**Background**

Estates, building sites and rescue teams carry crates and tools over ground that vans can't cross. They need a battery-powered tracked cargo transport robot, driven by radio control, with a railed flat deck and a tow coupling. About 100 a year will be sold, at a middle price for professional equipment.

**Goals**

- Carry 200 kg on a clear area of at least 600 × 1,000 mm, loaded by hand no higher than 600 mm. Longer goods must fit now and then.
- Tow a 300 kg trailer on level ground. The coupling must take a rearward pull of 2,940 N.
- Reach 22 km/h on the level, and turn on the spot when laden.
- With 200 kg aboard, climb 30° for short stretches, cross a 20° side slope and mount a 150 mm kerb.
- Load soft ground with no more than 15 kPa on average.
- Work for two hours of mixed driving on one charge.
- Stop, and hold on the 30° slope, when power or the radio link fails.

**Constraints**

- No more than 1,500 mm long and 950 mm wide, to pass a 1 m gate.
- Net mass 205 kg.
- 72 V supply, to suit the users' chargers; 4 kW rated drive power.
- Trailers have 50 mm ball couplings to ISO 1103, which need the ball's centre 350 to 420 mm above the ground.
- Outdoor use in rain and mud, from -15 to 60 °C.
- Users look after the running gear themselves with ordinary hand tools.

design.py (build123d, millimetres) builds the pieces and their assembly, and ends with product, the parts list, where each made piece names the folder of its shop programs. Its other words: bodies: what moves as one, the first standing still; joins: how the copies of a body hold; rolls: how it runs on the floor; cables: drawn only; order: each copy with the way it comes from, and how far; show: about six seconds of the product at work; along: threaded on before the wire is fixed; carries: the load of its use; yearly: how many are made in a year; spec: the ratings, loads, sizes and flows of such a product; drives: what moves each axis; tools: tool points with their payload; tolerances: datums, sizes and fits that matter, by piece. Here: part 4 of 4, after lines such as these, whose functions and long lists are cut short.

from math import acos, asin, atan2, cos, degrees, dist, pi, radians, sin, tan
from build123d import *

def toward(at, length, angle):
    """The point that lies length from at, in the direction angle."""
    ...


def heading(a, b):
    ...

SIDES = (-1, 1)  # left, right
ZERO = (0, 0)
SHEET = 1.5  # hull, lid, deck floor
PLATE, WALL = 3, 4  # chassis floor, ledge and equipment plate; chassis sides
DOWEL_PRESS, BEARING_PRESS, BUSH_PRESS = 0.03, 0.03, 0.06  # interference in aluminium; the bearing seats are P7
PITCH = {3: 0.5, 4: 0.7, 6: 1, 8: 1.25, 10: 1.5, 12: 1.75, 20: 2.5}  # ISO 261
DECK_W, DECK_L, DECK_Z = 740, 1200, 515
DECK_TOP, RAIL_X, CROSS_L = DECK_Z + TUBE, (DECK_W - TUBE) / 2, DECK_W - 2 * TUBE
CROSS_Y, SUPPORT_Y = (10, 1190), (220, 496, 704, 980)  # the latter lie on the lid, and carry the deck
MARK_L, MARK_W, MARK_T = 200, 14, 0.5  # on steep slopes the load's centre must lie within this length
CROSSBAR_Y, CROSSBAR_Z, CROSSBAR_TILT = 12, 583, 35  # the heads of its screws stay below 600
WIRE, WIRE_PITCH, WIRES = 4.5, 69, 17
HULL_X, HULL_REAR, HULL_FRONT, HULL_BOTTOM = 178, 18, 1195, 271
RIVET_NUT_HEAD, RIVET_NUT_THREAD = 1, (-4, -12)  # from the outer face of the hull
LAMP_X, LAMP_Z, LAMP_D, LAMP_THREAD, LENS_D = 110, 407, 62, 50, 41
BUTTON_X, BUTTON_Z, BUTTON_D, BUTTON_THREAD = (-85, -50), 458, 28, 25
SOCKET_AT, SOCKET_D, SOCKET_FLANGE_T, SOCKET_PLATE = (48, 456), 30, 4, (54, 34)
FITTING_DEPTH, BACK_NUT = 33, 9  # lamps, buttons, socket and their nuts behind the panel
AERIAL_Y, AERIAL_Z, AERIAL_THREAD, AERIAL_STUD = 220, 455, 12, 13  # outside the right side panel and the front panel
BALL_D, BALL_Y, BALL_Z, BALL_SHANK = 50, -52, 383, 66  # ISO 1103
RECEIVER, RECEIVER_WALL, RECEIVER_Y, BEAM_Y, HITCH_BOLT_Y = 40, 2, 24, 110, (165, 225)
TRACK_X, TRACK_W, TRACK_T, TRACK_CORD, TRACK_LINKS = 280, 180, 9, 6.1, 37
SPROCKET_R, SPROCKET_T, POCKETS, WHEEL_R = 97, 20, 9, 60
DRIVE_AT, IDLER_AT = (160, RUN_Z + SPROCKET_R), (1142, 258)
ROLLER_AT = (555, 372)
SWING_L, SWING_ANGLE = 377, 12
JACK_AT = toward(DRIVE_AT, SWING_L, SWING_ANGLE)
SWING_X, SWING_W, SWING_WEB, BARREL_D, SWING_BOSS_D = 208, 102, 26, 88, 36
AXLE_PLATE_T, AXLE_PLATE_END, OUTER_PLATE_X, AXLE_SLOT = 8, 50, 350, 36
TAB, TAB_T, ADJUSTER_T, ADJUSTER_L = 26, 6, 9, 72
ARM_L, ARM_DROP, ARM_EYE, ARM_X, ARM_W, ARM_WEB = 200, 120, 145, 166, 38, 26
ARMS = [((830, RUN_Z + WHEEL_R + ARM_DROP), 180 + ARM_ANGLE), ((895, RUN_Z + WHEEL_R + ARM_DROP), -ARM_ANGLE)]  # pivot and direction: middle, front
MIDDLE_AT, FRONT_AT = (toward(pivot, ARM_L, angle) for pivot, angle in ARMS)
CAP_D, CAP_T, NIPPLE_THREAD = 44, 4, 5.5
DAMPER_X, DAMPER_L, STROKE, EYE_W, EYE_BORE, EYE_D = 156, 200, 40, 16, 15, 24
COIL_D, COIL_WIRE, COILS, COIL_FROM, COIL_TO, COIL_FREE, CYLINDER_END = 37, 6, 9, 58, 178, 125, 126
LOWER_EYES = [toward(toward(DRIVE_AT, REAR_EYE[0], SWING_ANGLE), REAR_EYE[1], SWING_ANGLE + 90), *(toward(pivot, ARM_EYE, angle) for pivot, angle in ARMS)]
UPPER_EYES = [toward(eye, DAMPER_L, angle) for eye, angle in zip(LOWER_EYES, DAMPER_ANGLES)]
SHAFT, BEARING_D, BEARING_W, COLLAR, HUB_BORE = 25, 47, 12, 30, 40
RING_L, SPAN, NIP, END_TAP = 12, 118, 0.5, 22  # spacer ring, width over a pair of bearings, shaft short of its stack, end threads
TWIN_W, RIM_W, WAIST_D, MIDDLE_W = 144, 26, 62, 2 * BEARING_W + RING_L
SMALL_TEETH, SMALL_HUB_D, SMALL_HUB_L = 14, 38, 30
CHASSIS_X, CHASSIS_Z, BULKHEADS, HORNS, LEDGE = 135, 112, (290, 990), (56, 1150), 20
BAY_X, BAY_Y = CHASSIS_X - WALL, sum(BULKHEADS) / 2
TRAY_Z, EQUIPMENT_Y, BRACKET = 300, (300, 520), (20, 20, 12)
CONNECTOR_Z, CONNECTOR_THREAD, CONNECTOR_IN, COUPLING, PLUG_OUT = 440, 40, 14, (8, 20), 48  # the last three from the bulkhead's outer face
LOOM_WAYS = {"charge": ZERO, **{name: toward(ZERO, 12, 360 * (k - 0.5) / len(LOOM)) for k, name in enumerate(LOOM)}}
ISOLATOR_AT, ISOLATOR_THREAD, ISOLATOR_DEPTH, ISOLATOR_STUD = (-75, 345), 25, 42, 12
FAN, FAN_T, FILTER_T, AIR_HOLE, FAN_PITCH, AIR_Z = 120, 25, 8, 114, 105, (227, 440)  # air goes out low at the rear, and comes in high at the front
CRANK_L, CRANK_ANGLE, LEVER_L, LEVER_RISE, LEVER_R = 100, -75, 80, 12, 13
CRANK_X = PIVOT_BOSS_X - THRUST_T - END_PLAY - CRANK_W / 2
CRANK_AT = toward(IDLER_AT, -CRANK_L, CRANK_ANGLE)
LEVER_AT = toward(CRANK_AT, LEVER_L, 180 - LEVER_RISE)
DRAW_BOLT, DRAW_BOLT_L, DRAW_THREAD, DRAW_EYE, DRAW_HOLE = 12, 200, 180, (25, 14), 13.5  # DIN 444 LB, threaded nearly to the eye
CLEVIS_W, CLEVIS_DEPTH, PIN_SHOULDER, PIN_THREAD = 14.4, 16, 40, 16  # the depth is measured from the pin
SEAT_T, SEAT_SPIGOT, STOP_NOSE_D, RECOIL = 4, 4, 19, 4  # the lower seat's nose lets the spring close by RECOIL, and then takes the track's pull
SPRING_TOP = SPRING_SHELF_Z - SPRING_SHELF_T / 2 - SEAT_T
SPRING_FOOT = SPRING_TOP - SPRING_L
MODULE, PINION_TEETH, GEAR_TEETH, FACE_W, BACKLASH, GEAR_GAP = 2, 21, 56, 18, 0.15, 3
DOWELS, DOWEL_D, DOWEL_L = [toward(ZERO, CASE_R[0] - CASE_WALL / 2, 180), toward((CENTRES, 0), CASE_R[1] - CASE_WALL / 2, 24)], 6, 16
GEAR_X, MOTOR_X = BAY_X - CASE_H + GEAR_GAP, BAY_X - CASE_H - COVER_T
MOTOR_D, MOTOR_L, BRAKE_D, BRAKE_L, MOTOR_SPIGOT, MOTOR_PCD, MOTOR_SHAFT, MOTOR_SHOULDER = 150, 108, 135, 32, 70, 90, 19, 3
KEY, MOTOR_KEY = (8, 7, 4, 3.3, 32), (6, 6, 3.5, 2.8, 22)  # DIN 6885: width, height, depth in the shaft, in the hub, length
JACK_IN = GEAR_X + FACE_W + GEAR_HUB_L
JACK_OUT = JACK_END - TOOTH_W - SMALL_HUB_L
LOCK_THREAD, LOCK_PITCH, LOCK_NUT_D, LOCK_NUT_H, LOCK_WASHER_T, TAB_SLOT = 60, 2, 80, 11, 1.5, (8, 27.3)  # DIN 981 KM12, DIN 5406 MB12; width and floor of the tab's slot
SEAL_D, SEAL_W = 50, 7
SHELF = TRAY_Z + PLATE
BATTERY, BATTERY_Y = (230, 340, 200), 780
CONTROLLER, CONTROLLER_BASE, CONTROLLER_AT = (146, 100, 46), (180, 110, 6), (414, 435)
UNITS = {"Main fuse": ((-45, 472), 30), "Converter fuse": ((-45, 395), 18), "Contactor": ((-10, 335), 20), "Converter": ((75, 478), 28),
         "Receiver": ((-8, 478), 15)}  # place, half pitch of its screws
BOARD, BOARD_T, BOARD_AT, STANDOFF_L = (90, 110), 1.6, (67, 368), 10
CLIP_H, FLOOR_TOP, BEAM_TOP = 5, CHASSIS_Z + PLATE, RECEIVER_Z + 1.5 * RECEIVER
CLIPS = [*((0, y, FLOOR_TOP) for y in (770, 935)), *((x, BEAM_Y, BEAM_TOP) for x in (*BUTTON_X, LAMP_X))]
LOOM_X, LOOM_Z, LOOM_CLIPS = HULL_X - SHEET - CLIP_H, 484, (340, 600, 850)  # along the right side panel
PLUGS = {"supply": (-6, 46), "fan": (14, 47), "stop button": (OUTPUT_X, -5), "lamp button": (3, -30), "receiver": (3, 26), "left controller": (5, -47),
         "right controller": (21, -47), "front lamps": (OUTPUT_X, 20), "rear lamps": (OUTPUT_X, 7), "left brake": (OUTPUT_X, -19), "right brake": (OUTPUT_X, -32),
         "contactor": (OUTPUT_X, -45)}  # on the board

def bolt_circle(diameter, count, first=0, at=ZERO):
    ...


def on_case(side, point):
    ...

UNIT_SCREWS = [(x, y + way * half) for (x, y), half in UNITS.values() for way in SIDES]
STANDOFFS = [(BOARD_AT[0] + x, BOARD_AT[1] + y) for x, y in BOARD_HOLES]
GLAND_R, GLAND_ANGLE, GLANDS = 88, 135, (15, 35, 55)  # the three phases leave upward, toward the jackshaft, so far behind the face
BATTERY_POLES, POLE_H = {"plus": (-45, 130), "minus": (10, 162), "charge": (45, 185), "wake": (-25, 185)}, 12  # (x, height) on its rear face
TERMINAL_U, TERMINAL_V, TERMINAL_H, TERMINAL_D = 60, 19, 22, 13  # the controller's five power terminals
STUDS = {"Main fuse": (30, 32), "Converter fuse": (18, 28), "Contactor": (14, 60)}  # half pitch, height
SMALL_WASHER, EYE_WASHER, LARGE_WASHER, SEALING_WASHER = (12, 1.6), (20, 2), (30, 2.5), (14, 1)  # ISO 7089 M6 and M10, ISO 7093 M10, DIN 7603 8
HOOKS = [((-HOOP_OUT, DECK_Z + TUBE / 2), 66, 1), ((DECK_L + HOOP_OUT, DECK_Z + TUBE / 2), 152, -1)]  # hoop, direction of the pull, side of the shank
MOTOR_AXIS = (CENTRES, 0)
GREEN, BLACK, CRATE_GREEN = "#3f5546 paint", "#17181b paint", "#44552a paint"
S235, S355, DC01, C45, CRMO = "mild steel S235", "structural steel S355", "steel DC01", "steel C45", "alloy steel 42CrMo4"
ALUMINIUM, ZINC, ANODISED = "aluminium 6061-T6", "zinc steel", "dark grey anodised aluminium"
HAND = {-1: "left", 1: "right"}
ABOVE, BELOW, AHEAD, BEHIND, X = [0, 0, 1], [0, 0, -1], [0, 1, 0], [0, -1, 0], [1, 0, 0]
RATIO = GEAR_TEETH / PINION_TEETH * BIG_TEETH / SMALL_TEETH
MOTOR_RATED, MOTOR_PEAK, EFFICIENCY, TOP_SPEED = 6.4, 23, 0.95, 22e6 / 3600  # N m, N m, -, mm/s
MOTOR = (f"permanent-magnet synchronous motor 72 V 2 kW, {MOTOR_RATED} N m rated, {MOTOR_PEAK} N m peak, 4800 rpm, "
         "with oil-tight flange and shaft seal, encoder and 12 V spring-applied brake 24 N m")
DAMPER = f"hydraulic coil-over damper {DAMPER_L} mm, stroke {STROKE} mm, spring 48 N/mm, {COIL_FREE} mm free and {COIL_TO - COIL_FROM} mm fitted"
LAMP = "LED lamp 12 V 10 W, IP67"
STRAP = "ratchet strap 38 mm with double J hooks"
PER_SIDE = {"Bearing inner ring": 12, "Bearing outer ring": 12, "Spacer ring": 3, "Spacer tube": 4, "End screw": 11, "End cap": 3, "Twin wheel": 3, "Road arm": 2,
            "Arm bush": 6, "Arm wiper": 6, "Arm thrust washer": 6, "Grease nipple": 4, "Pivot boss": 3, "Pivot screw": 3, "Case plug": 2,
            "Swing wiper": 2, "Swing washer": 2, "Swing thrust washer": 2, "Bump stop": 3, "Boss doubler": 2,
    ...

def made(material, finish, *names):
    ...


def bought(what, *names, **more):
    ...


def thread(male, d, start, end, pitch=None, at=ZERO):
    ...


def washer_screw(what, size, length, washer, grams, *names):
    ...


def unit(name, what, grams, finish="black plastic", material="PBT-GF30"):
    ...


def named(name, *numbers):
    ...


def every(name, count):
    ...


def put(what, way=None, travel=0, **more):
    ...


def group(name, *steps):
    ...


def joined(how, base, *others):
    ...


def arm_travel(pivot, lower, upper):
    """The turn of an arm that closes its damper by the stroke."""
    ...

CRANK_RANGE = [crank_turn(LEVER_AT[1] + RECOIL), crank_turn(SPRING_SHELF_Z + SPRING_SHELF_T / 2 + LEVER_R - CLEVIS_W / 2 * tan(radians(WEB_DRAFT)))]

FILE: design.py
class Side:
    """The copies, bodies, joints and assembly steps of one side."""

    STATIONS = ("swing arm", "middle arm", "front arm")

    def __init__(self, side):
        self.side, self.hand, self.out, self.inside = side, HAND[side], [side, 0, 0], [-side, 0, 0]
        self.wall, self.panel, self.fender = (f"{self.hand.title()} {name}-1" for name in ("chassis side", "side panel", "fender"))
        self.wheels = [self.one("Drive hub"), self.one("Middle wheel"), *self.all("Twin wheel")]

    def one(self, name, number=1):
        return f"{name}-{number + (self.side > 0) * PER_SIDE.get(name, 1)}"

    def some(self, name, *numbers):
        return [self.one(name, n) for n in numbers]

    def all(self, *names):
        return [self.one(name, n + 1) for name in names for n in range(PER_SIDE.get(name, 1))]

    def my(self, name):
        return name if name == "chassis" else f"{self.hand} {name}"

    def rings(self, which, station):
        """Stations: 0 drive hub, 1 middle wheel, 2 front wheel, 3 idler, 4 top roller, 5 jackshaft."""
        return self.some(f"Bearing {which} ring", 2 * station + 1, 2 * station + 2)

    def bearing(self, station, outer):
        return [self.rings(which, station)[outer] for which in ("inner", "outer")]

    def eye(self, number):
        return [self.one("Damper sleeve", number), self.one("Damper bolt", number)]

    def barrel(self, number):
        """The bushes and wipers of the middle arm (1), the front arm (2) or the idler crank (3)."""
        return [self.one(name, 2 * number + end) for name in ("Arm bush", "Arm wiper") for end in (-1, 0)]

    def point(self, x, at):
        return [self.side * x, *at]

    def bodies(self):
        one, some, rings = self.one, self.some, self.rings
        moving = {
            "motor": self.all("Motor rotor", "Pinion", "Pinion screw"),
            "jackshaft": self.all("Jackshaft", "Gear", "Shaft key", "Chain sprocket", "Sprocket cap") + rings("inner", 5) + some("End screw", 7, 8),
            "swing arm": self.all("Swing arm", "Swing bush", "Swing wiper", "Axle plate", "Adjuster tab", "Damper post", "Plate spacer", "Inner plate bolt",
                                  "Outer plate bolt", "Drive axle", "Chain adjuster", "Adjuster nut", "Axle nut", "Chain")
                         + rings("inner", 0) + some("Spacer ring", 1, 2) + [one("Spacer tube"), one("Grease nipple")] + self.eye(1),
            "drive wheel": self.all("Drive hub", "Track sprocket", "Guide ring", "Chain wheel spacer", "Chain wheel", "Sprocket screw", "Chain wheel screw")
                           + rings("outer", 0),
            "middle arm": [one("Road arm"), one("Middle axle"), one("Spacer ring", 3), one("Grease nipple", 2)]
                          + self.barrel(1) + some("End screw", 1, 2) + rings("inner", 1) + self.eye(2),
            "front arm": [one("Road arm", 2), one("Front axle"), one("Spacer tube", 2), one("Grease nipple", 3)]
                         + self.barrel(2) + some("End screw", 3, 4) + rings("inner", 2) + self.eye(3),
            "tensioner": self.all("Idler crank", "Idler axle", "Lever pin", "Lever pin nut") + [one("Spacer tube", 3), one("Grease nipple", 4), one("End cap")]
                         + self.barrel(3) + some("End screw", 5, 6) + rings("inner", 3),
            "draw bolt": self.all("Draw bolt", "Recoil stop", "Tensioner nut"),
            **{name: [self.wheels[k]] + rings("outer", k) for k, name in enumerate(("middle wheel", "front wheel", "idler", "top roller"), 1)},
            **{f"{arm} damper body": [one("Damper body", k)] for k, arm in enumerate(self.STATIONS, 1)},
            **{f"{arm} damper rod": [one("Damper rod", k), one("Bump stop", k)] for k, arm in enumerate(self.STATIONS, 1)}}
        return {self.my(name): members for name, members in moving.items()}

    def joint(self, name, on, x, at, kind="hinge", axis=X, **more):
        return {"name": self.my(name), "type": kind, "on": self.my(on), "moves": self.my(name), "at": self.point(x, at), "axis": axis, **more}

    def arms(self):
        pivots = [JACK_AT, *(pivot for pivot, _ in ARMS)]
        return [(k + 1, arm, pivots[k], LOWER_EYES[k], UPPER_EYES[k]) for k, arm in enumerate(self.STATIONS)]

    def joints(self):
        joint = self.joint
        return [
            *(j for _, arm, pivot, lower, upper in self.arms() for j in (
                joint(arm, "chassis", SWING_X + SWING_W / 2 if pivot == JACK_AT else ARM_X + ARM_W / 2, pivot, axis=[1 if lower[0] > pivot[0] else -1, 0, 0],
                      range=[0, arm_travel(pivot, lower, upper)], holds_by="load"),
                joint(f"{arm} damper body", arm, DAMPER_X, lower),
                joint(f"{arm} damper rod", f"{arm} damper body", DAMPER_X, toward(lower, CYLINDER_END - 10, heading(lower, upper)), "slide",
                      [0, *toward(ZERO, 1, heading(upper, lower))], range=[0, STROKE]))),
            joint("drive wheel", "swing arm", TRACK_X, DRIVE_AT),
            joint("jackshaft", "chassis", (JACK_IN + JACK_OUT) / 2, JACK_AT),
            joint("motor", "chassis", MOTOR_X - MOTOR_L / 2, on_case(self.side, MOTOR_AXIS)),
            joint("tensioner", "chassis", CRANK_X, CRANK_AT, range=CRANK_RANGE, holds_by="load"),
            joint("draw bolt", "tensioner", CRANK_X, LEVER_AT),
            joint("middle wheel", "middle arm", TRACK_X, MIDDLE_AT),
            joint("front wheel", "front arm", TRACK_X, FRONT_AT),
            joint("idler", "tensioner", TRACK_X, IDLER_AT),
            joint("top roller", "chassis", TRACK_X, ROLLER_AT)]

    def stops(self):
        one = self.one
        return [*({"joint": self.my(arm), "at": at, "between": [one("Damper rod", k), one("Damper body", k)]}
                  for k, arm, *geometry in self.arms() for at in (0, arm_travel(*geometry))),
                {"joint": self.my("tensioner"), "at": CRANK_RANGE[0], "between": self.all("Recoil stop", "Spring seat")},
                {"joint": self.my("tensioner"), "at": CRANK_RANGE[1], "between": [one("Idler crank"), "Spring shelf-1"]}]

    def on_draw_bolt(self, z):
        return self.point(CRANK_X, (LEVER_AT[0], z))

    def loops(self):
        return [*({"between": [self.my(f"{arm} damper rod"), "chassis"], "at": self.point(DAMPER_X, upper), "axis": X} for _, arm, _, _, upper in self.arms()),
                {"between": [self.my("draw bolt"), "chassis"], "type": "slot", "at": self.on_draw_bolt(SPRING_TOP + SEAT_T), "axis": X, "along": ABOVE}]

    def springs(self):
        dampers = [{"copy": self.one("Damper spring", k), **{end: [self.my(f"{arm} damper {part}"), self.point(DAMPER_X, toward(lower, along, heading(lower, upper)))]
                                                             for end, part, along in (("from", "body", COIL_FROM), ("to", "rod", COIL_TO))}}
                   for k, arm, _, lower, upper in self.arms()]
        return dampers + [{"copy": self.one("Idler spring"), "from": [self.my("draw bolt"), self.on_draw_bolt(SPRING_FOOT)], "to": ["chassis", self.on_draw_bolt(SPRING_TOP)]}]

    def couples(self):
        my, one = self.my, self.one
        return [{"follows": my("jackshaft"), "drive": my("drive wheel"), "between": self.all("Chain sprocket", "Chain wheel"), "belt": one("Chain")},
                {"follows": my("motor"), "drive": my("jackshaft"), "ratio": -GEAR_TEETH / PINION_TEETH, "between": self.all("Pinion", "Gear")},
                *({"follows": my(name), "drive": my("drive wheel"), "between": [wheel, sprocket], "belt": one("Track")}
                  for name, wheel, sprocket in zip(("middle wheel", "front wheel", "idler", "top roller"), self.wheels[1:], 2 * self.all("Track sprocket")))]

    def bends(self):
        return [*([self.one("Track"), wheel] for wheel in self.all("Guide ring", "Chain wheel", "Chain")),
                *([stop, body] for stop, body in zip(self.all("Bump stop"), self.all("Damper body")))]

    def joins(self):
        one, some, uprights = self.one, self.some, self.all("Upright wire", "Shoulder wire", "End wire")
        return [
            # MIG welds; those of the bay run all round, and seal it
            *joined("weld", self.wall, "Chassis floor-1", "Bay ledge-1", "Roller sleeve-1", "Spring shelf-1", "Hitch beam-1",
                    *self.all("Pivot boss", "Hull post", "Damper boss", "Boss doubler", "Bay bracket", "Pan bracket")),
            *([boss, backing, "weld"] for boss, backing in zip(self.all("Damper boss"), [*self.all("Boss doubler"), "Spring shelf-1"])),
            *joined("weld", one("Axle plate"), one("Adjuster tab"), one("Damper post")), *joined("weld", one("Axle plate", 2), one("Adjuster tab", 2)),
            *joined("weld", self.panel, "Rear panel-1", "Front panel-1"),
            *joined("weld", one("Deck side tube"), *every("Deck cross tube", len(CROSS_Y)), *every("Deck support tube", len(SUPPORT_Y)), one("Side rail"),
                    *self.all("Upright wire")),
            *joined("weld", one("Side rail"), *self.all("Crossbar lug"), *uprights),
            # Each runner is resistance-welded at every crossing; three are listed
            *(join for wire in self.all("Runner wire", "Top wire") for join in joined("weld", wire, *some("Upright wire", 1, WIRES // 2 - 1, WIRES - 4))),
            *(join for k, wheel in enumerate(self.wheels + [one("Shaft housing")]) for join in joined("press", wheel, *self.rings("outer", k))),
            *joined("press", one("Shaft housing"), one("Shaft seal")), *joined("press", one("Gear case"), *self.all("Case dowel")),
            *joined("press", one("Swing arm"), *self.all("Swing bush", "Swing wiper")),
            *(join for k, arm in enumerate(self.all("Road arm", "Idler crank"), 1) for join in joined("press", arm, *self.barrel(k))),
            *([stop, rod, "press"] for stop, rod in zip(self.all("Bump stop"), self.all("Damper rod"))),
            *joined("press", self.wall, *self.all("Controller nut")),
            *joined("crimp", self.panel, *self.lid("Lid nut")), *joined("press", one("Deck side tube"), *self.all("Tube plug")),
            *joined("glue", one("Deck side tube"), one("Load mark"))]

    def lid(self, name):
        return named(name, 6 + self.side, 7 + self.side)

    def with_bearings(self, station, spacer):
        return [put(self.wheels[station]), put(self.bearing(station, 1), self.out, 40), put(spacer, self.inside, 140), put(self.bearing(station, 0), self.inside, 40)]

    def fitted(self, name, way, travel, *steps):
        """Built aside as a group, and then put in."""
        return [group(self.my(name), *steps), put("@" + self.my(name), way, travel)]

    def into_bay(self, inward):
        """Let down beside the roller sleeve, slid under it, and pushed against the wall."""
        return [[-inward * self.side, 0, 0], [0, 120 if self.side > 0 else -70, 0], [0, 0, 450]]

    def gear_steps(self):
        one, out, inside = self.one, self.out, self.inside
        return [
            group(self.my("gear case"), put(one("Gear case")), put(self.all("Case dowel"), inside, 20)), put("@" + self.my("gear case"), path=self.into_bay(24)),
            *self.fitted("jackshaft unit", out, 60, put(one("Shaft housing")), put(self.bearing(5, 0), inside, 40), put(one("Jackshaft"), out, 240),
                         put(self.bearing(5, 1), out, 60),
                         *(put(key, path=[[0, self.side * (KEY[2] + 1), 0], [50 * v for v in way]]) for key, way in zip(self.all("Shaft key"), (inside, out))),
                         put(one("Shaft seal"), out, 40)),
            put(self.all("Housing screw"), out, 30), put(one("Gear"), path=self.into_bay(48)), put(one("End screw", 7), path=self.into_bay(40))]

    def motor_steps(self):
        one, out = self.one, self.out
        return [
            group(self.my("motor unit"), put(self.all("Motor stator", "Motor rotor", "Motor brake and encoder")), put(one("Pinion"), out, 40),
                  put(one("Pinion screw"), [0, self.side, 0], 15), put(one("Gear cover"), out, 50), put(self.all("Motor screw"), out, 25)),
            put("@" + self.my("motor unit"), path=self.into_bay(28)), put(self.all("Case screw"), out, 55), put(self.all("Case plug"), out, 25)]

    def damper_steps(self, number):
        damper = [self.one(name, number) for name in ("Damper body", "Damper rod", "Damper spring", "Bump stop")]
        return [put(self.one("Damper sleeve", number), self.inside, 30), put(damper, self.inside, 60),
                put([self.one("Damper bolt", number), self.one("Damper sleeve", number + 3)], self.inside, 40)]

    def bushed(self, arm, rings, nipple, angle):
        """Bushes and wipers go into an arm from its inner and outer end in turn, and then its grease nipple."""
        return [put(arm), *(put(ring, way, 45) for ring, way in zip(rings, 2 * [self.inside, self.out])),
                put(self.one("Grease nipple", nipple), [0, *toward(ZERO, 1, angle)], 15)]

    def running_gear_steps(self):
        one, some, out, inside, fitted = self.one, self.some, self.out, self.inside, self.fitted
        back = [0, *toward(ZERO, -1, SWING_ANGLE)]
        ahead = [-v for v in back]
        steps = [put(one(name), out, 150) for name in ("Swing washer", "Swing sleeve", "Swing thrust washer")]
        steps += fitted(
            "rear fork", out, 220, *self.bushed(one("Swing arm"), self.all("Swing bush", "Swing wiper"), 1, SWING_ANGLE),
            *fitted("inner plate", inside, 40, put(one("Axle plate")), put(one("Adjuster tab"), back, 20), put(one("Damper post"), inside, 20),
                    put(one("Chain adjuster"), path=[[(ADJUSTER_L - AXLE_PLATE_END + 1) * v for v in ahead], [60 * v for v in inside]])),
            put(self.all("Inner plate bolt"), inside, 35), *self.damper_steps(1))
        steps += [put(name, out, 50) for name in (one("Swing thrust washer", 2), one("Swing washer", 2), *self.all("Tab washer", "Swing lock nut", "Chain sprocket"),
                                                  one("Sprocket cap"), one("End screw", 8))]
        steps += fitted(
            "rear wheel", out, 220, *self.with_bearings(0, one("Spacer tube")), put(one("Track sprocket"), inside, 50), put(self.all("Sprocket screw"), inside, 40),
            put(one("Guide ring"), out, 90), put(one("Track sprocket", 2), out, 50), put(one("Chain wheel spacer"), out, 30), put(one("Chain wheel"), out, 20),
            put(self.all("Chain wheel screw"), out, 60), put(one("Drive axle"), out, 200), put(one("Spacer ring"), inside, 60), put(one("Spacer ring", 2), out, 60))
        steps += [put(one("Chain"), in_place="wound"),  # laid round both wheels and closed with its joining link
                  put(self.all("Plate spacer"), out, 60),
                  *fitted("outer plate", out, 50, put(one("Axle plate", 2)), put(one("Adjuster tab", 2), back, 20), put(one("Chain adjuster", 2), ahead, 35)),
                  put(self.all("Outer plate bolt"), out, 75), put(self.all("Adjuster nut"), back, 30), put(one("Axle nut"), inside, 20), put(one("Axle nut", 2), out, 25)]
        for k, (arm, axle, spacer) in enumerate((("middle", "Middle axle", one("Spacer ring", 3)), ("front", "Front axle", one("Spacer tube", 2))), 1):
            steps += [put(one("Arm thrust washer", 2 * k - 1), out, 110), *fitted(
                f"{arm} station", out, 130, *self.bushed(one("Road arm", k), self.barrel(k), k + 1, ARMS[k - 1][1]),
                put(one(axle), out, 50), put(one("End screw", 2 * k - 1), inside, 25), *fitted(f"{arm} road wheel", out, 150, *self.with_bearings(k, spacer)),
                put(one("End screw", 2 * k), out, 25), *self.damper_steps(k + 1))]
        return steps + [put(some("Arm thrust washer", 2, 4), out, 20), put(some("End cap", 2, 3), out, 20), put(some("End screw", 10, 11), out, 25),
                        put(some("Damper bolt", 4, 5, 6), out, 40)]

    def crank_steps(self):
        """The crank is held in place, over the eye of its draw bolt, until the pivot is pushed through."""
        one, out, inside = self.one, self.out, self.inside
        return [put(one("Draw bolt"), ABOVE, 200),
                *self.fitted("crank unit", AHEAD, 200, *self.bushed(one("Idler crank"), self.barrel(3), 4, 90 - LEVER_RISE), put(one("Idler axle"), out, 120),
                             put(one("End cap"), inside, 20), put(one("End screw", 5), inside, 25)),
                put(self.some("Arm thrust washer", 5, 6), AHEAD, 100)]

    def track_steps(self):
        one, out = self.one, self.out
        return [put(one("Lever pin"), self.inside, 60), put(one("Lever pin nut"), out, 20),
                *self.fitted("idler wheel", out, 150, *self.with_bearings(3, one("Spacer tube", 3))),
                *self.fitted("roller", out, 150, *self.with_bearings(4, one("Spacer tube", 4))), put(self.some("End screw", 6, 9), out, 25),
                put(one("Track"), in_place="wound"),  # the endless track is levered on while the crank is free to swing back, before the top roller
                *(put(name, BELOW, 150) for name in self.all("Spring seat", "Idler spring", "Recoil stop", "Tensioner nut"))]

    def fender_steps(self):
        return [*self.fitted("fender", self.out, 260, put(self.fender), put(self.all("Side buffer"), self.out, 20), put(self.all("Buffer nut"), self.inside, 20)),
                put(self.all("Fender screw"), self.out, 25)]

    def rail_steps(self):
        return [put(self.one("Side rail"), ABOVE, 40), put(self.all("Crossbar lug"), self.inside, 20),
                *self.fitted("grid", self.out, 30, put(self.all("Upright wire", "Shoulder wire", "End wire")), put(self.all("Runner wire", "Top wire"), self.out, 20))]


LEFT, RIGHT = Side(-1), Side(1)


# ---- Wiring ----

def lead(d, colour, *corners):
    """A cable on the chassis, bent to 3.3 diameters at each corner. None in a corner keeps that coordinate of the corner before."""
    points = [Vector(corners[0])]
    for corner in corners[1:]:
        points.append(Vector(*(old if new is None else new for old, new in zip(points[-1], corner))))
    ways = [(b - a).normalized() for a, b in zip(points, points[1:])]
    stops = [(points[0], ways[0])]
    for point, before, after in zip(points[1:], ways, ways[1:]):
        setback = 3.3 * d * tan(radians(before.get_angle(after) / 2))
        stops += [(point - before * setback, before), (point + after * setback, after)]
    return {"d": d, "finish": f"{colour} rubber", "through": [["chassis", list(at), list(way)] for at, way in stops + [(points[-1], ways[-1])]]}


def over(point, z):
    return *point[:2], z


def on_unit(name, x, y, z):
    return UNITS[name][0][0] + x, UNITS[name][0][1] + y, SHELF + z


def stud(name, way, z, aside=0):
    """From the rear (way -1) or front stud of a unit up to z."""
    half, top = STUDS[name]
    at = on_unit(name, aside, way * half, top)
    return [at, over(at, z)]


def plug(name, z):
    """From a plug of the control board up to z."""
    at = (BOARD_AT[0] + PLUGS[name][0], BOARD_AT[1] + PLUGS[name][1], TRAY_Z + STANDOFF_L + BOARD_T)
    return [at, over(at, z)]


def pole(name, aside=0):
    return BATTERY_POLES[name][0] + aside, BATTERY_Y - BATTERY[1] / 2 - POLE_H, SHELF + BATTERY_POLES[name][1]


def terminal(side, level):
    """On a controller: levels -2, -1 and 0 are the motor's phases, 1 is plus and 2 minus."""
    return side * (BAY_X - CONTROLLER[2] - TERMINAL_H + 7), CONTROLLER_AT[0] + TERMINAL_U + TERMINAL_D / 2, CONTROLLER_AT[1] + level * TERMINAL_V


def signal_socket(side, way):
    """In a controller's rear (way -1) or front end."""
    return side * 100, CONTROLLER_AT[0] + way * CONTROLLER[0] / 2, CONTROLLER_AT[1]


def to_connector(name):
    """Inside the bay, to a lead's poles of the connector."""
    x, z = LOOM_WAYS[name]
    return [(x, BULKHEADS[0] + CONNECTOR_IN + 20, CONNECTOR_Z + z), (None, BULKHEADS[0] + CONNECTOR_IN, None)]


def from_hull_plug(name):
    x, z = LOOM_WAYS[name]
    return [(x, BULKHEADS[0] - PLUG_OUT, CONNECTOR_Z + z), (None, BULKHEADS[0] - PLUG_OUT - 20, None)]


def to_rear_panel(name, x, z):
    """Down through a clip on the hitch beam, where water drips off, and up to a fitting."""
    return [*from_hull_plug(name), (x, BEAM_Y + 35, BEAM_TOP + CLIP_H), (None, 80, None), (None, None, z), (None, HULL_REAR + FITTING_DEPTH, None)]


def to_front_panel(name, y, rise):
    """Over the right chassis side at y, and forward through the clips on the side panel."""
    return [*from_hull_plug(name), (60, y, LOOM_Z + rise - 20), (LOOM_X, None, None), (None, y + 60, LOOM_Z + rise), (None, 1085, None)]


def to_fan():
    """Forward over the right motor, along the floor under its clips, and up the front bulkhead."""
    return [(0, 575, 292), (None, 700, None), (None, 730, FLOOR_TOP + CLIP_H), (None, BULKHEADS[1] - 22, None), (None, None, AIR_Z[1]), (None, BULKHEADS[1], None)]


def on_isolator(side):
    """From one of its studs, forward."""
    return [(ISOLATOR_AT[0] + side * ISOLATOR_STUD, BULKHEADS[0] + PLATE + ISOLATOR_DEPTH + ahead, ISOLATOR_AT[1]) for ahead in (0, 20)]


def lamp_link(way):
    """From the right lamp to the left one, at the rear (way -1) or the front."""
    y = (HULL_FRONT if way > 0 else HULL_REAR) - way * FITTING_DEPTH
    return lead(4, "black", (LAMP_X - 10, y, LAMP_Z), (None, y - 20 * way, None), (-LAMP_X, None, None), (None, y, None))


def phase_lead(side, phase):
    angle, riser = 90 + side * (GLAND_ANGLE - 90), EQUIPMENT_Y[1] + 9
    y, z = toward(on_case(side, MOTOR_AXIS), GLAND_R, angle)
    end = terminal(side, phase - 2)
    return lead(7, "orange", (side * (MOTOR_X - GLANDS[phase]), y, z), (None, riser, z + abs(riser - y)), (end[0] + 10 * side * (1 - phase), riser, end[2]), end)


def on_brake(side, depth, z):
    """From z down to the top of a motor's brake and encoder."""
    y, axis = on_case(side, MOTOR_AXIS)
    at = (side * (MOTOR_X - MOTOR_L - depth), y, axis + BRAKE_D / 2)
    return [over(at, z), at]


CABLES = [
    lead(8, "red", pole("plus"), *stud("Main fuse", 1, pole("plus")[2])[::-1]),
    lead(8, "red", *stud("Main fuse", -1, 372), *on_isolator(-1)[::-1]),
    lead(8, "red", *on_isolator(1), on_unit("Converter fuse", *toward((0, -STUDS["Converter fuse"][0]), 9, 230), 23)),
    lead(8, "red", *stud("Converter fuse", -1, 392), *stud("Contactor", -1, 392)[::-1]),
    *(lead(8, "red", *stud("Contactor", 1, 405, 4.5 * side), (16 * side, 420, 405), (16 * side, 548, terminal(side, 1)[2] - 4), (terminal(side, 1)[0], None, None),
           terminal(side, 1)) for side in SIDES),
    *(lead(8, "black", pole("minus", 9 * side), (None, 575, None), (terminal(side, 2)[0], 515, terminal(side, 2)[2]), terminal(side, 2)) for side in SIDES),
    *(phase_lead(side, phase) for side in SIDES for phase in range(3)),
    lead(3, "red", *stud("Converter fuse", 1, 350), (20, 430, None), (50, 432, 345), on_unit("Converter", -25, -50, 12), on_unit("Converter", -25, -37, 12)),
    lead(3, "black", pole("minus"), (None, 580, None), (None, None, 365), (45, 545, 315), on_unit("Converter", -30, 37, 12)),
    lead(5, "red", *plug("supply", 356), (None, 452, None), on_unit("Converter", -14, -26, 32)),
    lead(4, "grey", *plug("receiver", 336), on_unit("Receiver", 6, -50, 8), on_unit("Receiver", 6, -23, 8)),
    lead(4, "black", *plug("contactor", 335), on_unit("Contactor", *toward(ZERO, 26, -13), 32)),
    lead(4, "grey", *plug("left controller", 370), (30, 304, 405), (-60, 304, None), (-100, 304, CONTROLLER_AT[1]), signal_socket(-1, -1)),
    lead(4, "grey", *plug("right controller", 350), (100, 314, CONTROLLER_AT[1]), signal_socket(1, -1)),
    lead(4, "black", *plug("left brake", 342), (88, 360, None), (88, 560, None), (46, None, 296), *on_brake(-1, 24, 296)),
    lead(4, "black", *plug("right brake", 348), (94, 354, None), (94, 568, None), (-46, None, 325), (None, None, 292), *on_brake(1, 24, 292)),
    lead(5, "grey", signal_socket(-1, 1), (None, 530, None), (None, None, 330), (-60, 556, 315), (10, 556, 292), (10, 490, None), *on_brake(-1, 12, 292)),
    lead(5, "grey", signal_socket(1, 1), (None, 530, None), (None, None, 320), (80, 575, 300), (0, 585, None), *on_brake(1, 12, 300)),
    lead(4, "black", *plug("fan", 372), (40, 470, 380), (24, 545, 345), *to_fan()),
    *(lead(d, colour, *plug(name, z), *to_connector(name))
      for name, d, colour, z in (("front lamps", 4, "black", 445), ("rear lamps", 4, "black", 435), ("stop button", 5, "red", 420), ("lamp button", 4, "grey", 395))),
    lead(4, "grey", pole("wake"), (None, 400, None), *to_connector("wake")),
    lead(7, "orange", pole("charge"), (None, 420, None), *to_connector("charge")),
    lead(3, "black", on_unit("Receiver", -6, -23, 8), (None, 435, None), (-28, 420, 450), *to_connector("side aerial")),
    lead(3, "black", on_unit("Receiver", 3, 23, 8), (None, 520, None), (0, None, 452), *to_connector("front aerial")),
    # The hull's loom
    lead(4, "black", *to_rear_panel("rear lamps", LAMP_X, LAMP_Z)),
    lead(4, "black", *to_front_panel("front lamps", 140, -4), (LAMP_X, 1125, LAMP_Z + 40), (None, None, LAMP_Z), (None, HULL_FRONT - FITTING_DEPTH, None)),
    *(lamp_link(way) for way in SIDES),
    lead(5, "red", *to_rear_panel("stop button", BUTTON_X[0] + 4, BUTTON_Z)),
    lead(4, "grey", *to_rear_panel("lamp button", BUTTON_X[1], BUTTON_Z)),
    lead(4, "grey", *to_rear_panel("wake", BUTTON_X[0] - 4, BUTTON_Z)),
    lead(7, "orange", *from_hull_plug("charge"), (None, 150, None), (SOCKET_AT[0], 90, SOCKET_AT[1]), (None, HULL_REAR + FITTING_DEPTH, None)),
    lead(5, "red", (BUTTON_X[0], HULL_REAR + FITTING_DEPTH, BUTTON_Z + 7), (None, 70, None), (SOCKET_AT[0], None, None), (None, HULL_REAR + FITTING_DEPTH, None)),
    lead(3, "black", *from_hull_plug("side aerial"), (40, 120, AERIAL_Z), (148, None, None), (None, AERIAL_Y, None), (HULL_X - AERIAL_STUD, None, None)),
    lead(3, "black", *to_front_panel("front aerial", 130, 4), (0, 1150, AERIAL_Z), (None, HULL_FRONT - AERIAL_STUD, None)),
]

product = {
    "name": "Tracked cargo transport robot",
    "yearly": 100,
    "pieces": {
        **made(S235, BLACK, "Chassis floor", "Bay ledge", "Bay bracket", "Roller sleeve", "Hull post", "Damper boss", "Boss doubler", "Pan bracket", "Hitch receiver",
               "Hitch beam", "Hitch nut bar", "Belly pan", "Arched member", "Adjuster tab", "Damper post"),
        **made(S355, BLACK, "Left chassis side", "Right chassis side", "Pivot boss", "Spring shelf", "Hitch tube", "Axle plate"),
        **made(C45, "chrome", "Pivot shaft", "Crank pivot", "Swing sleeve"),
        **made(DC01, GREEN, "Rear panel", "Front panel", "Left side panel", "Right side panel", "Socket plate", "Hull lid", "Deck floor"),
        **made("aluminium 5052-H32", GREEN, "Left fender", "Right fender"),
        **made(S355, GREEN, "Side rail", "Lashing hoop", "Crossbar", "Deck support tube"),
        **made(S235, GREEN, "Deck side tube", "Deck cross tube", "Crossbar lug", "Crossbar end", "Upright wire", "Shoulder wire", "End wire", "Runner wire", "Top wire"),
        **made(S235, ZINC, "Spacer ring", "Spacer tube", "Plate spacer", "Crank spacer", "Spring seat", "Recoil stop", "End cap", "Sprocket cap"),
        **made("stainless steel 304", "steel", "Swing washer"),
        **made("spring steel", BLACK, "Idler spring"),
        **made("HDPE", "black plastic", "Guide ring"),  # the high-molecular wear grade PE 1000
        **made(C45, ZINC, "Jackshaft", "Drive axle", "Middle axle", "Front axle", "Roller axle", "Chain sprocket", "Chain wheel", "Ball sleeve"),
        **made(CRMO, ZINC, "Idler axle", "Damper sleeve"),
        **made(CRMO, "blackened steel", "Pinion", "Gear"),
        **made(ALUMINIUM, ANODISED, "Shaft housing", "Drive hub", "Track sprocket", "Chain wheel spacer", "Twin wheel", "Middle wheel"),
        **made(ALUMINIUM, "aluminium", "Gear case", "Gear cover"),
        **made("aluminium A356", BLACK, "Swing arm", "Road arm", "Idler crank"),
        **made("aluminium 5052-H32", "aluminium", "Equipment plate"),
        **made("foam", "black rubber", "Lid gasket"),  # closed-cell EPDM
        **made("FR4", "green plastic", "Control board"),

        **bought("endless rubber track 180 x 72 x 37, cord-reinforced", "Track", material="rubber", finish="black rubber", grams=8500),
        **bought("roller chain 420, 88 links", "Chain", material="steel C45", finish="steel", grams=680),
        **bought(MOTOR, "Motor stator", material="aluminium A380", finish="black paint", grams=5200,
                 threads=[thread(False, 6, 0, -12, at=at) for at in bolt_circle(MOTOR_PCD, 4)]),
        **bought(MOTOR, "Motor rotor", material=C45, finish="steel", grams=2200),
        **bought(MOTOR, "Motor brake and encoder", material=S235, finish="dark grey paint", grams=2000),
        **bought(DAMPER, "Damper body", material=S235, finish="black paint", grams=280),
        **bought(DAMPER, "Damper rod", material=C45, finish="chrome", grams=150),
        **bought(DAMPER, "Damper spring", material="spring steel", finish="black paint", grams=200),
        **bought(DAMPER, "Bump stop", material="TPU", finish="black rubber", grams=8),
        **bought("BEARING 6005", "Bearing inner ring", "Bearing outer ring"),  # one sealed 6005-2RS C3, drawn as its two rings
        **bought("plain bush 65 x 70 x 30, bronze, with grease pockets", "Swing bush", material="phosphor bronze", finish="bronze"),
        **bought("plain bush 30 x 34 x 25, bronze, with grease pockets", "Arm bush", material="phosphor bronze", finish="bronze"),
        **bought("wiper seal 65 x 75 x 4", "Swing wiper", material="rubber NBR", finish="black rubber"),
        **bought("wiper seal 30 x 40 x 4", "Arm wiper", material="rubber NBR", finish="black rubber"),
        **bought("plastic thrust washer 65 x 86 x 1.5", "Swing thrust washer", material="acetal (POM)", finish="black plastic"),
        **bought("plastic thrust washer 30 x 47 x 1.5", "Arm thrust washer", material="acetal (POM)", finish="black plastic"),
        **bought("grease nipple DIN 71412 A M6", "Grease nipple", material="free-cutting steel 11SMnPb30", finish=ZINC, threads=[thread(True, 6, 0, -NIPPLE_THREAD)]),
        **bought(f"radial shaft seal {SMALL_HUB_D} x {SEAL_D} x {SEAL_W}", "Shaft seal", material="rubber NBR", finish="black rubber"),
        **bought("slotted nut DIN 981 KM12, M60 x 2", "Swing lock nut", material=C45, finish=ZINC, threads=[thread(False, LOCK_THREAD, 0, LOCK_NUT_H, LOCK_PITCH)]),
        **bought("tab washer DIN 5406 MB12", "Tab washer", material=DC01, finish=ZINC),
        **bought(f"eye bolt DIN 444 LB M{DRAW_BOLT} x {DRAW_BOLT_L}, long thread, 8.8", "Draw bolt", material="bolt steel 23MnB4", finish=ZINC,
                 threads=[thread(True, DRAW_BOLT, DRAW_THREAD - DRAW_BOLT_L, -DRAW_BOLT_L)]),
        **bought(f"shoulder screw ISO 7379 {DRAW_BOLT} x {PIN_SHOULDER}", "Lever pin", material=CRMO, finish=ZINC,
                 threads=[thread(True, 10, -PIN_SHOULDER, -PIN_SHOULDER - PIN_THREAD)]),
        **bought(f"parallel key DIN 6885 A {KEY[0]} x {KEY[1]} x {KEY[4]}", "Shaft key", material=C45, finish="steel"),
        **bought("motorcycle chain adjuster, eye 12, stud M8", "Chain adjuster", material=C45, finish=ZINC,
                 threads=[{"male": True, "d": 8, "pitch": PITCH[8], "from": [-20, 0, 0], "to": [-ADJUSTER_L, 0, 0]}]),
        **bought("tow ball 50 mm ISO 1103, shank M20", "Tow ball", material=CRMO, finish="chrome", threads=[thread(True, 20, -20, -BALL_SHANK)]),
        **bought("parabolic rubber buffer 32 x 36, stud M8", "Side buffer", material="rubber EPDM", finish="black rubber", grams=40, threads=[thread(True, 8, 0, -13)]),
        **bought("ribbed plug for 20 x 20 tube", "Tube plug", material="LDPE", finish="black plastic"),
        # Printed with a warning sign and "Steep slopes: centre of load within this bar"
        **bought(f"adhesive warning label {MARK_L} x {MARK_W}, printed to order", "Load mark", material="PC", finish="#e3b51c plastic"),
        **bought("chequer rubber matting 3 mm, cut to size", "Deck mat", material="rubber EPDM", finish="black rubber"),
        **bought("adhesive cable clip", "Cable clip", material="PA6", finish="black plastic"),
        **bought("keyed circular socket M40 with power, signal and coax contacts, IP67", "Bay connector", material="PA6-GF30", finish="black plastic", grams=70,
                 threads=[thread(True, CONNECTOR_THREAD, 0, -CONNECTOR_IN, 1.5), thread(True, CONNECTOR_THREAD, 4, COUPLING[1], 1.5)]),
        **bought("keyed circular plug M40 with coupling ring and strain relief, IP67", "Hull plug", material="PA6-GF30", finish="black plastic", grams=80,
                 threads=[thread(False, CONNECTOR_THREAD, *COUPLING, 1.5)]),
        **bought("back nut M40 x 1.5", "Connector nut", material="PA6", finish="black plastic", threads=[thread(False, CONNECTOR_THREAD, 0, BACK_NUT, 1.5)]),
        **bought("axial fan 120 x 120 x 25, 12 V 8 W, 190 m3/h, IP55", "Fan", material="PBT-GF30", finish="black plastic", grams=240),
        **bought("louvred fan filter 120 with mat, IP54", "Air filter", material="ABS", finish="black plastic", grams=50),

        **bought("lithium battery 72 V 45 Ah in a steel case, with management board, protection and thermistors", "Battery", material=DC01, finish="#2a4d8f paint",
                 grams=22000),
        **bought("field-oriented motor controller 72 V, 60 A battery, 180 A phase, RS-485", "Motor controller", material="aluminium A380", finish="aluminium", grams=1300),
        **unit("Main fuse", "ANL fuse 150 A 125 V in its holder", 150),
        **unit("Converter fuse", "bolt-down fuse 7.5 A 125 V DC in its holder", 50),
        **bought("battery isolator switch 150 A 96 V, IP67", "Isolator", material="PBT-GF30", finish="black plastic", grams=200,
                 threads=[thread(True, ISOLATOR_THREAD, 0, 16, 1.5)]),
        **bought("back nut M25 x 1.5", "Isolator nut", material="PA6", finish="black plastic", threads=[thread(False, ISOLATOR_THREAD, 0, BACK_NUT, 1.5)]),
        **unit("Contactor", "sealed contactor 150 A 120 V with precharge resistor, coil 12 V 6 W", 300),
        **unit("Converter", "DC-DC converter 72 V to 12 V 25 A", 350, "aluminium", "aluminium A380"),
        **unit("Receiver", "radio control receiver 2.4 GHz 5 V, with failsafe", 20),
        **bought("stud-mounted puck antenna 2.4 GHz, IP67", "Aerial", material="ASA", finish="black plastic", grams=40, threads=[thread(True, AERIAL_THREAD, 0, -AERIAL_STUD, 1)]),
        **bought("back nut M12 x 1", "Aerial nut", material="stainless steel 304", finish="steel", threads=[thread(False, AERIAL_THREAD, 0, BACK_NUT, 1)]),
        **bought(LAMP, "Lamp", material="aluminium A380", finish="black paint", grams=110, threads=[thread(True, LAMP_THREAD, 0, -18, 1.5)]),
        **bought(LAMP, "Lamp lens", material="PC", finish="#c9cbc8 plastic", grams=8),
        **bought("back nut M50 x 1.5", "Lamp nut", material="PA6", finish="black plastic", threads=[thread(False, LAMP_THREAD, 0, BACK_NUT, 1.5)]),
        **bought("latching two-pole metal push button switch 25 mm, 12 V 5 A, IP67", "Push button", material="stainless steel 304", finish="chrome", grams=40,
                 threads=[thread(True, BUTTON_THREAD, 0, -18, 1)]),
        **bought("back nut M25 x 1", "Button nut", material="stainless steel 304", finish="steel", threads=[thread(False, BUTTON_THREAD, 0, BACK_NUT, 1)]),
        **bought("charging socket 84 V 20 A with sprung cap and 10 A break contact", "Charge socket", material="PA6", finish="black plastic", grams=50),

        **washer_screw("socket cap screw M6 x 16 with captive washer, thread lock", 6, 16, SMALL_WASHER, 7, "Pan screw", "Tray screw", "Battery screw",
                       "Controller screw", "Fender screw", "Lid screw"),
        **washer_screw("socket cap screw M6 x 50 with captive washer, thread lock", 6, 50, SMALL_WASHER, 14, "Case screw"),
        **washer_screw("socket screw plug M8 x 12 with sealing washer", 8, 12, SEALING_WASHER, 12, "Case plug"),
        **washer_screw("hexagon bolt M10 x 20 with captive large washer, thread lock", 10, 20, LARGE_WASHER, 35, "End screw", "Hitch bolt"),
        **washer_screw("hexagon bolt ISO 4017 M12 x 30, thread lock", 12, 30, ZERO, 42, "Inner plate bolt"),
        **washer_screw("hexagon bolt M10 x 35 with captive washer, thread lock", 10, 35, EYE_WASHER, 36, "Damper bolt"),
        **bought("ISO4762 M8x25 thread lock", "Housing screw", finish=ZINC), **bought("ISO4762 M8x35 thread lock", "Sprocket screw", finish=ZINC),
        **bought("ISO4762 M8x16 thread lock", "Crossbar screw", finish=ZINC), **bought("ISO7380 M8x55 thread lock", "Chain wheel screw", finish=ZINC),
        **bought("ISO4762 M4x10 thread lock", "Unit screw"), **bought("ISO4762 M4x16", "Socket screw", finish=ZINC), **bought("ISO4762 M3x8 thread lock", "Board screw"),
        **bought("ISO4762 M4x12", "Socket plate screw", finish="black zinc steel"), **bought("ISO4762 M4x20", "Filter screw", finish=ZINC),
        **bought("ISO4762 M4x45", "Fan screw", finish=ZINC), **bought("ISO4026 M8x8 thread lock", "Pivot screw", finish=ZINC),
        **bought("ISO10642 M6x20 thread lock", "Motor screw"), **bought("ISO4026 M6x6 thread lock", "Pinion screw"),
        **bought("ISO4017 M12x70 thread lock", "Outer plate bolt"),
        **bought("ISO7040 M12", "Axle nut", "Tensioner nut"), **bought("ISO7040 M10", "Lever pin nut"), **bought("ISO7040 M8", "Adjuster nut", "Buffer nut"),
        **bought("ISO10511 M4", "Socket nut", "Filter nut"), **bought("ISO4032 M20 thread lock", "Tow ball nut"),
        **bought(f"ISO2338 {DOWEL_D}x{DOWEL_L}", "Case dowel"), **bought("CLINCH M6", "Pan nut", "Controller nut"),
        **bought("knurled blind rivet nut M6, low head", "Lid nut", material="cold-heading steel C10C", finish=ZINC, threads=[thread(False, 6, *RIVET_NUT_THREAD)]),
        **bought(f"STANDOFF M3x{STANDOFF_L}", "Board standoff"),

        **bought("wooden crate", "Crate", material="pine", finish=CRATE_GREEN, grams=5000, prop=True),
        **bought("long wooden crate", "Long crate", material="pine", finish=CRATE_GREEN, grams=6000, prop=True),
        **bought(STRAP, "Strap", material="fabric", finish="#4b4f3c fabric", grams=250, prop=True),
        **bought(STRAP, "Strap hook", "Strap ratchet", material=S235, finish="#4d634d paint", prop=True),
    },
    "bodies": {"chassis": ["Chassis floor-1"], **LEFT.bodies(), **RIGHT.bodies()},
    "joins": [
        *LEFT.joins(), *RIGHT.joins(),
        # MIG welds; lid and deck floor are stitched to the cross tubes
        *joined("weld", "Hitch receiver-1", "Chassis floor-1", "Hitch beam-1"), *joined("weld", "Belly pan-1", "Arched member-1"),
        *joined("weld", "Chassis floor-1", "Bay ledge-1"), *joined("weld", "Hitch tube-1", "Hitch nut bar-1"),
        *(join for n in (1, 2) for join in joined("weld", f"Crossbar-{n}", *named("Crossbar end", n, n + 2))),
        *joined("weld", "Hull lid-1", *every("Deck support tube", len(SUPPORT_Y))),
        *joined("weld", "Deck floor-1", *every("Deck cross tube", len(CROSS_Y)), *every("Deck support tube", len(SUPPORT_Y))),
        *joined("weld", "Deck cross tube-1", "Lashing hoop-1"), *joined("weld", f"Deck cross tube-{len(CROSS_Y)}", "Lashing hoop-2"),
        *joined("press", "Chassis floor-1", *every("Pan nut", 2)),
        *joined("press", "Equipment plate-1", *every("Board standoff", len(STANDOFFS))),
        *joined("crimp", "Rear panel-1", *named("Lid nut", 1, 2)), *joined("crimp", "Front panel-1", *named("Lid nut", 3, 4)),
        *joined("glue", RIGHT.panel, *named("Cable clip", 6, 7, 8)),
        *joined("glue", "Chassis floor-1", *named("Cable clip", 1, 2)), *joined("glue", "Hitch beam-1", *named("Cable clip", 3, 4, 5)),
        *joined("glue", "Bay ledge-1", "Lid gasket-1"), *joined("glue", "Deck floor-1", "Deck mat-1"),
        *joined("rests", "Deck mat-1", "Crate-1", "Long crate-1"), *joined("rests", "Crate-1", "Crate-2"),
    ],
    **{word: getattr(LEFT, word)() + getattr(RIGHT, word)() for word in ("joints", "stops", "loops", "springs", "couples", "bends")},

    "drives": [{"joint": s.my("drive wheel"), "by": s.all("Motor stator", "Motor rotor"), "rated": round(MOTOR_RATED * RATIO * EFFICIENCY),
                "peak": round(MOTOR_PEAK * RATIO * EFFICIENCY),
                "speed": round(degrees(TOP_SPEED / (SPROCKET_R + TRACK_CORD))), "brake": True} for s in (LEFT, RIGHT)],
    # The sprockets roll on the inside of the tracks, and the tracks on the floor
    "rolls": {"along": AHEAD, "wheels": [[s.my("drive wheel"), s.one("Track sprocket")] for s in (LEFT, RIGHT)]},
    "tools": [{"on": "Deck floor-1", "at": [0, DECK_L / 2, DECK_TOP + SHEET], "payload_kg": 200}],
    "carries": [{"on": ["Deck floor-1"], "newtons": 1960}],
    # 72 V, 120 A peak, 16 mm2: battery, 150 A fuse, isolator, contactor, both controllers, and back to the battery.
    # Each controller feeds its motor by three single cores of 10 mm2 and reads its encoder.
    # 72 V, 2 A, 1.5 mm2: the 16 mm2 lead loops over one stud of the converter's 7.5 A fuse, so no thin wire lies before that fuse.
    # 12 V, 9 A: the converter supplies the control board. Five low-side switches drive the front lamps and the rear lamps (1.7 A a pair), each brake (2 A)
    # and the contactor's coil (0.5 A); the fan (0.7 A) runs whenever the robot is on. Each has its own fuse and two-core cable, and each kind of load its own kind of plug.
    # 5 V, 0.1 A, from the board: its controller, the receiver (three cores; coax to each aerial), and the RS-485 line to each motor controller.
    # The power and stop button has two poles: one wakes the battery, the other feeds the contactor's coil and both brakes, so that it cuts the drives and lets the brakes close.
    # The lamp button is an input of the board. 84 V, 20 A: the charging socket goes to the battery's management board.
    # 12 V, 4.5 A: a two-core lead puts the socket's break contact in series with the stop button's second pole. The charger's plug opens it, so the robot can't drive while plugged in.
    # All leads to the hull pass one keyed plug, so that the hull comes off with its loom.
    "cables": CABLES,
    "order": [
        # Chassis, hull, deck and the small weldments are powder-coated after their last weld, before nuts and fittings go in
        put("Chassis floor-1"), put(LEFT.wall, LEFT.out, 50), put(RIGHT.wall, RIGHT.out, 50), put("Bay ledge-1", ABOVE, 30),
        put("Roller sleeve-1", X, 450), put("Hitch receiver-1", BEHIND, 300), put("Hitch beam-1", ABOVE, 250), put("Spring shelf-1", AHEAD, 200),
        *(put(s.all("Pivot boss", "Hull post", "Damper boss"), s.out, 50) for s in (LEFT, RIGHT)),
        *(put(s.all("Bay bracket", "Pan bracket", "Boss doubler"), s.inside, 30) for s in (LEFT, RIGHT)),
        put(every("Pan nut", 2), AHEAD, 20), *(put(s.all("Controller nut"), s.out, 15) for s in (LEFT, RIGHT)),
        put("Air filter-1", BEHIND, 30), put(every("Filter screw", 4), BEHIND, 25), put(every("Filter nut", 4), AHEAD, 15),
        put("Fan-1", AHEAD, 30), put("Air filter-2", AHEAD, 30), put(every("Fan screw", 4), AHEAD, 50), put(named("Filter nut", 5, 6, 7, 8), BEHIND, 15),
        put(every("Cable clip", len(CLIPS)), ABOVE, 30),
        *LEFT.gear_steps(), *RIGHT.gear_steps(), *LEFT.motor_steps(), *RIGHT.motor_steps(),
        put(["Roller axle-1", *every("Pivot shaft", 2)], X, 700), *LEFT.crank_steps(), *RIGHT.crank_steps(), put("Crank spacer-1", AHEAD, 100), put("Crank pivot-1", X, 350),
        put(every("Pivot screw", 6), BELOW, 15), *LEFT.running_gear_steps(), *RIGHT.running_gear_steps(), *LEFT.track_steps(), *RIGHT.track_steps(),

        group("equipment", put("Equipment plate-1"), put(every("Board standoff", len(STANDOFFS)), BELOW, 15), put([f"{name}-1" for name in UNITS], ABOVE, 60),
              put(every("Unit screw", len(UNIT_SCREWS)), BELOW, 15), put("Control board-1", ABOVE, 80), put(every("Board screw", len(STANDOFFS)), ABOVE, 15)),
        put("@equipment", ABOVE, 250), put(every("Tray screw", 4), ABOVE, 25),
        put("Isolator-1", path=[[0, 40, 0], [0, 0, 200]]), put("Isolator nut-1", BEHIND, 40), put("Bay connector-1", BEHIND, 30), put("Connector nut-1", AHEAD, 20),
        *(step for s in (LEFT, RIGHT) for step in (put(s.one("Motor controller"), ABOVE, 160), put(s.all("Controller screw"), s.inside, 20))),
        put("Battery-1", ABOVE, 250), put(every("Battery screw", 4), ABOVE, 25), put("Lid gasket-1", ABOVE, 20),

        group("hull", put("Rear panel-1"), put([LEFT.panel, RIGHT.panel], AHEAD, 30), put("Front panel-1", AHEAD, 30),
              put(named("Lid nut", 1, 2), BEHIND, 20), put(named("Lid nut", 3, 4), AHEAD, 20), *(put(s.lid("Lid nut"), s.out, 20) for s in (LEFT, RIGHT)),
              put("Socket plate-1", BEHIND, 20), put("Charge socket-1", BEHIND, 50), put(every("Socket screw", 2) + every("Socket plate screw", 2), BEHIND, 25),
              put(every("Socket nut", 4), AHEAD, 40), put(named("Cable clip", 6, 7, 8), RIGHT.inside, 20),
              put("Aerial-1", RIGHT.out, 20), put("Aerial nut-1", RIGHT.inside, 20), put("Aerial-2", AHEAD, 20), put("Aerial nut-2", BEHIND, 20),
              put(every("Push button", 2), BEHIND, 50), put(every("Button nut", 2), AHEAD, 40),
              *(put([f"Lamp-{n}", f"Lamp lens-{n}"], BEHIND if n < 3 else AHEAD, 50) for n in (1, 2, 3, 4)),
              put(named("Lamp nut", 1, 2), AHEAD, 40), put(named("Lamp nut", 3, 4), BEHIND, 40)),
        put("@hull", ABOVE, 300), put("Hull plug-1", BEHIND, 30), *LEFT.fender_steps(), *RIGHT.fender_steps(),
        group("hitch", put("Hitch tube-1"), put("Hitch nut bar-1", AHEAD, 110)), put("@hitch", BEHIND, 260), put(every("Hitch bolt", 2), BELOW, 25),
        put("Ball sleeve-1", BEHIND, 60), put("Tow ball-1", ABOVE, 80), put("Tow ball nut-1", BELOW, 40),
        group("pan", put("Belly pan-1"), put("Arched member-1", BEHIND, 20)), put("@pan", path=[[0, 0, -45], [0, -300, 0]]),
        put(named("Pan screw", 1, 2), BEHIND, 20), put(named("Pan screw", 3, 4), BELOW, 20),

        group("deck", put("Deck side tube-1"), put(every("Deck cross tube", len(CROSS_Y)) + every("Deck support tube", len(SUPPORT_Y)), X, 30),
              put("Deck side tube-2", X, 30), put("Hull lid-1", BELOW, 30),
              put("Lashing hoop-1", BEHIND, 30), put("Lashing hoop-2", AHEAD, 30), *LEFT.rail_steps(), *RIGHT.rail_steps(),
              put("Deck floor-1", path=[[0, 0, 20], [0, -1300, 0]]), put("Deck mat-1", path=[[0, 0, 20], [0, -1300, 0]]),
              put(named("Tube plug", 1, 3), BEHIND, 20), put(named("Tube plug", 2, 4), AHEAD, 20),
              *(put(s.one("Load mark"), s.out, 20) for s in (LEFT, RIGHT)),
              *(step for n, way in ((1, -1), (2, 1)) for up in [[0, *toward(ZERO, 1, 90 - way * CROSSBAR_TILT)]]
                for step in (group(f"crossbar {n}", put(f"Crossbar-{n}"), put(f"Crossbar end-{n}", LEFT.out, 20), put(f"Crossbar end-{n + 2}", RIGHT.out, 20)),
                             put(f"@crossbar {n}", up, 30), put(named("Crossbar screw", n, n + 2), up, 30)))),
        put("@deck", ABOVE, 60), put(named("Lid screw", 1, 2), BEHIND, 20), put(named("Lid screw", 3, 4), AHEAD, 20),
        *(put(s.lid("Lid screw"), s.out, 20) for s in (LEFT, RIGHT)),
        put(["Crate-1", "Long crate-1"], ABOVE, 200), put("Crate-2", ABOVE, 50),
        *(put(f"Strap hook-{n}", [0, *toward(ZERO, -1, pull)], 70) for n, (_, pull, _) in enumerate(HOOKS, 1)), put("Strap-1", in_place="tied"),
        put("Strap ratchet-1", along="Strap-1"),
    ],
    "show": [
        {"move": {"roll": 1000}, "seconds": 2},
        {"move": {s.my(arm): 0.7 * arm_travel(*geometry) for s in (LEFT, RIGHT) for _, arm, *geometry in s.arms()[1:]}, "seconds": 0.7},
        {"move": {s.my(arm): 0 for s in (LEFT, RIGHT) for arm in Side.STATIONS[1:]}, "seconds": 0.7},
        {"move": {"roll": 0}, "seconds": 2},
    ],
    "tolerances": {name: {"features": [{"at": [(BEARING_D - BEARING_PRESS) / 2, 0, z], "size": "JS7"} for z in (start + BEARING_W / 2, end - BEARING_W / 2)]}
                   for name, start, end in (("Drive hub", 0, SPAN), ("Twin wheel", -SPAN / 2, SPAN / 2), ("Middle wheel", -MIDDLE_W / 2, MIDDLE_W / 2),
                                            ("Shaft housing", JACK_IN, JACK_OUT))},
    "spec": {"grams": 205000, "volts": 72, "watts": 4000, "run_hours": 2, "use": "vehicle, outdoor", "celsius": [-15, 60],
             "loads": [{"on": "Tow ball-1", "newtons": 2940, "way": BEHIND, "at": [0, BALL_Y, BALL_Z]}]},
}
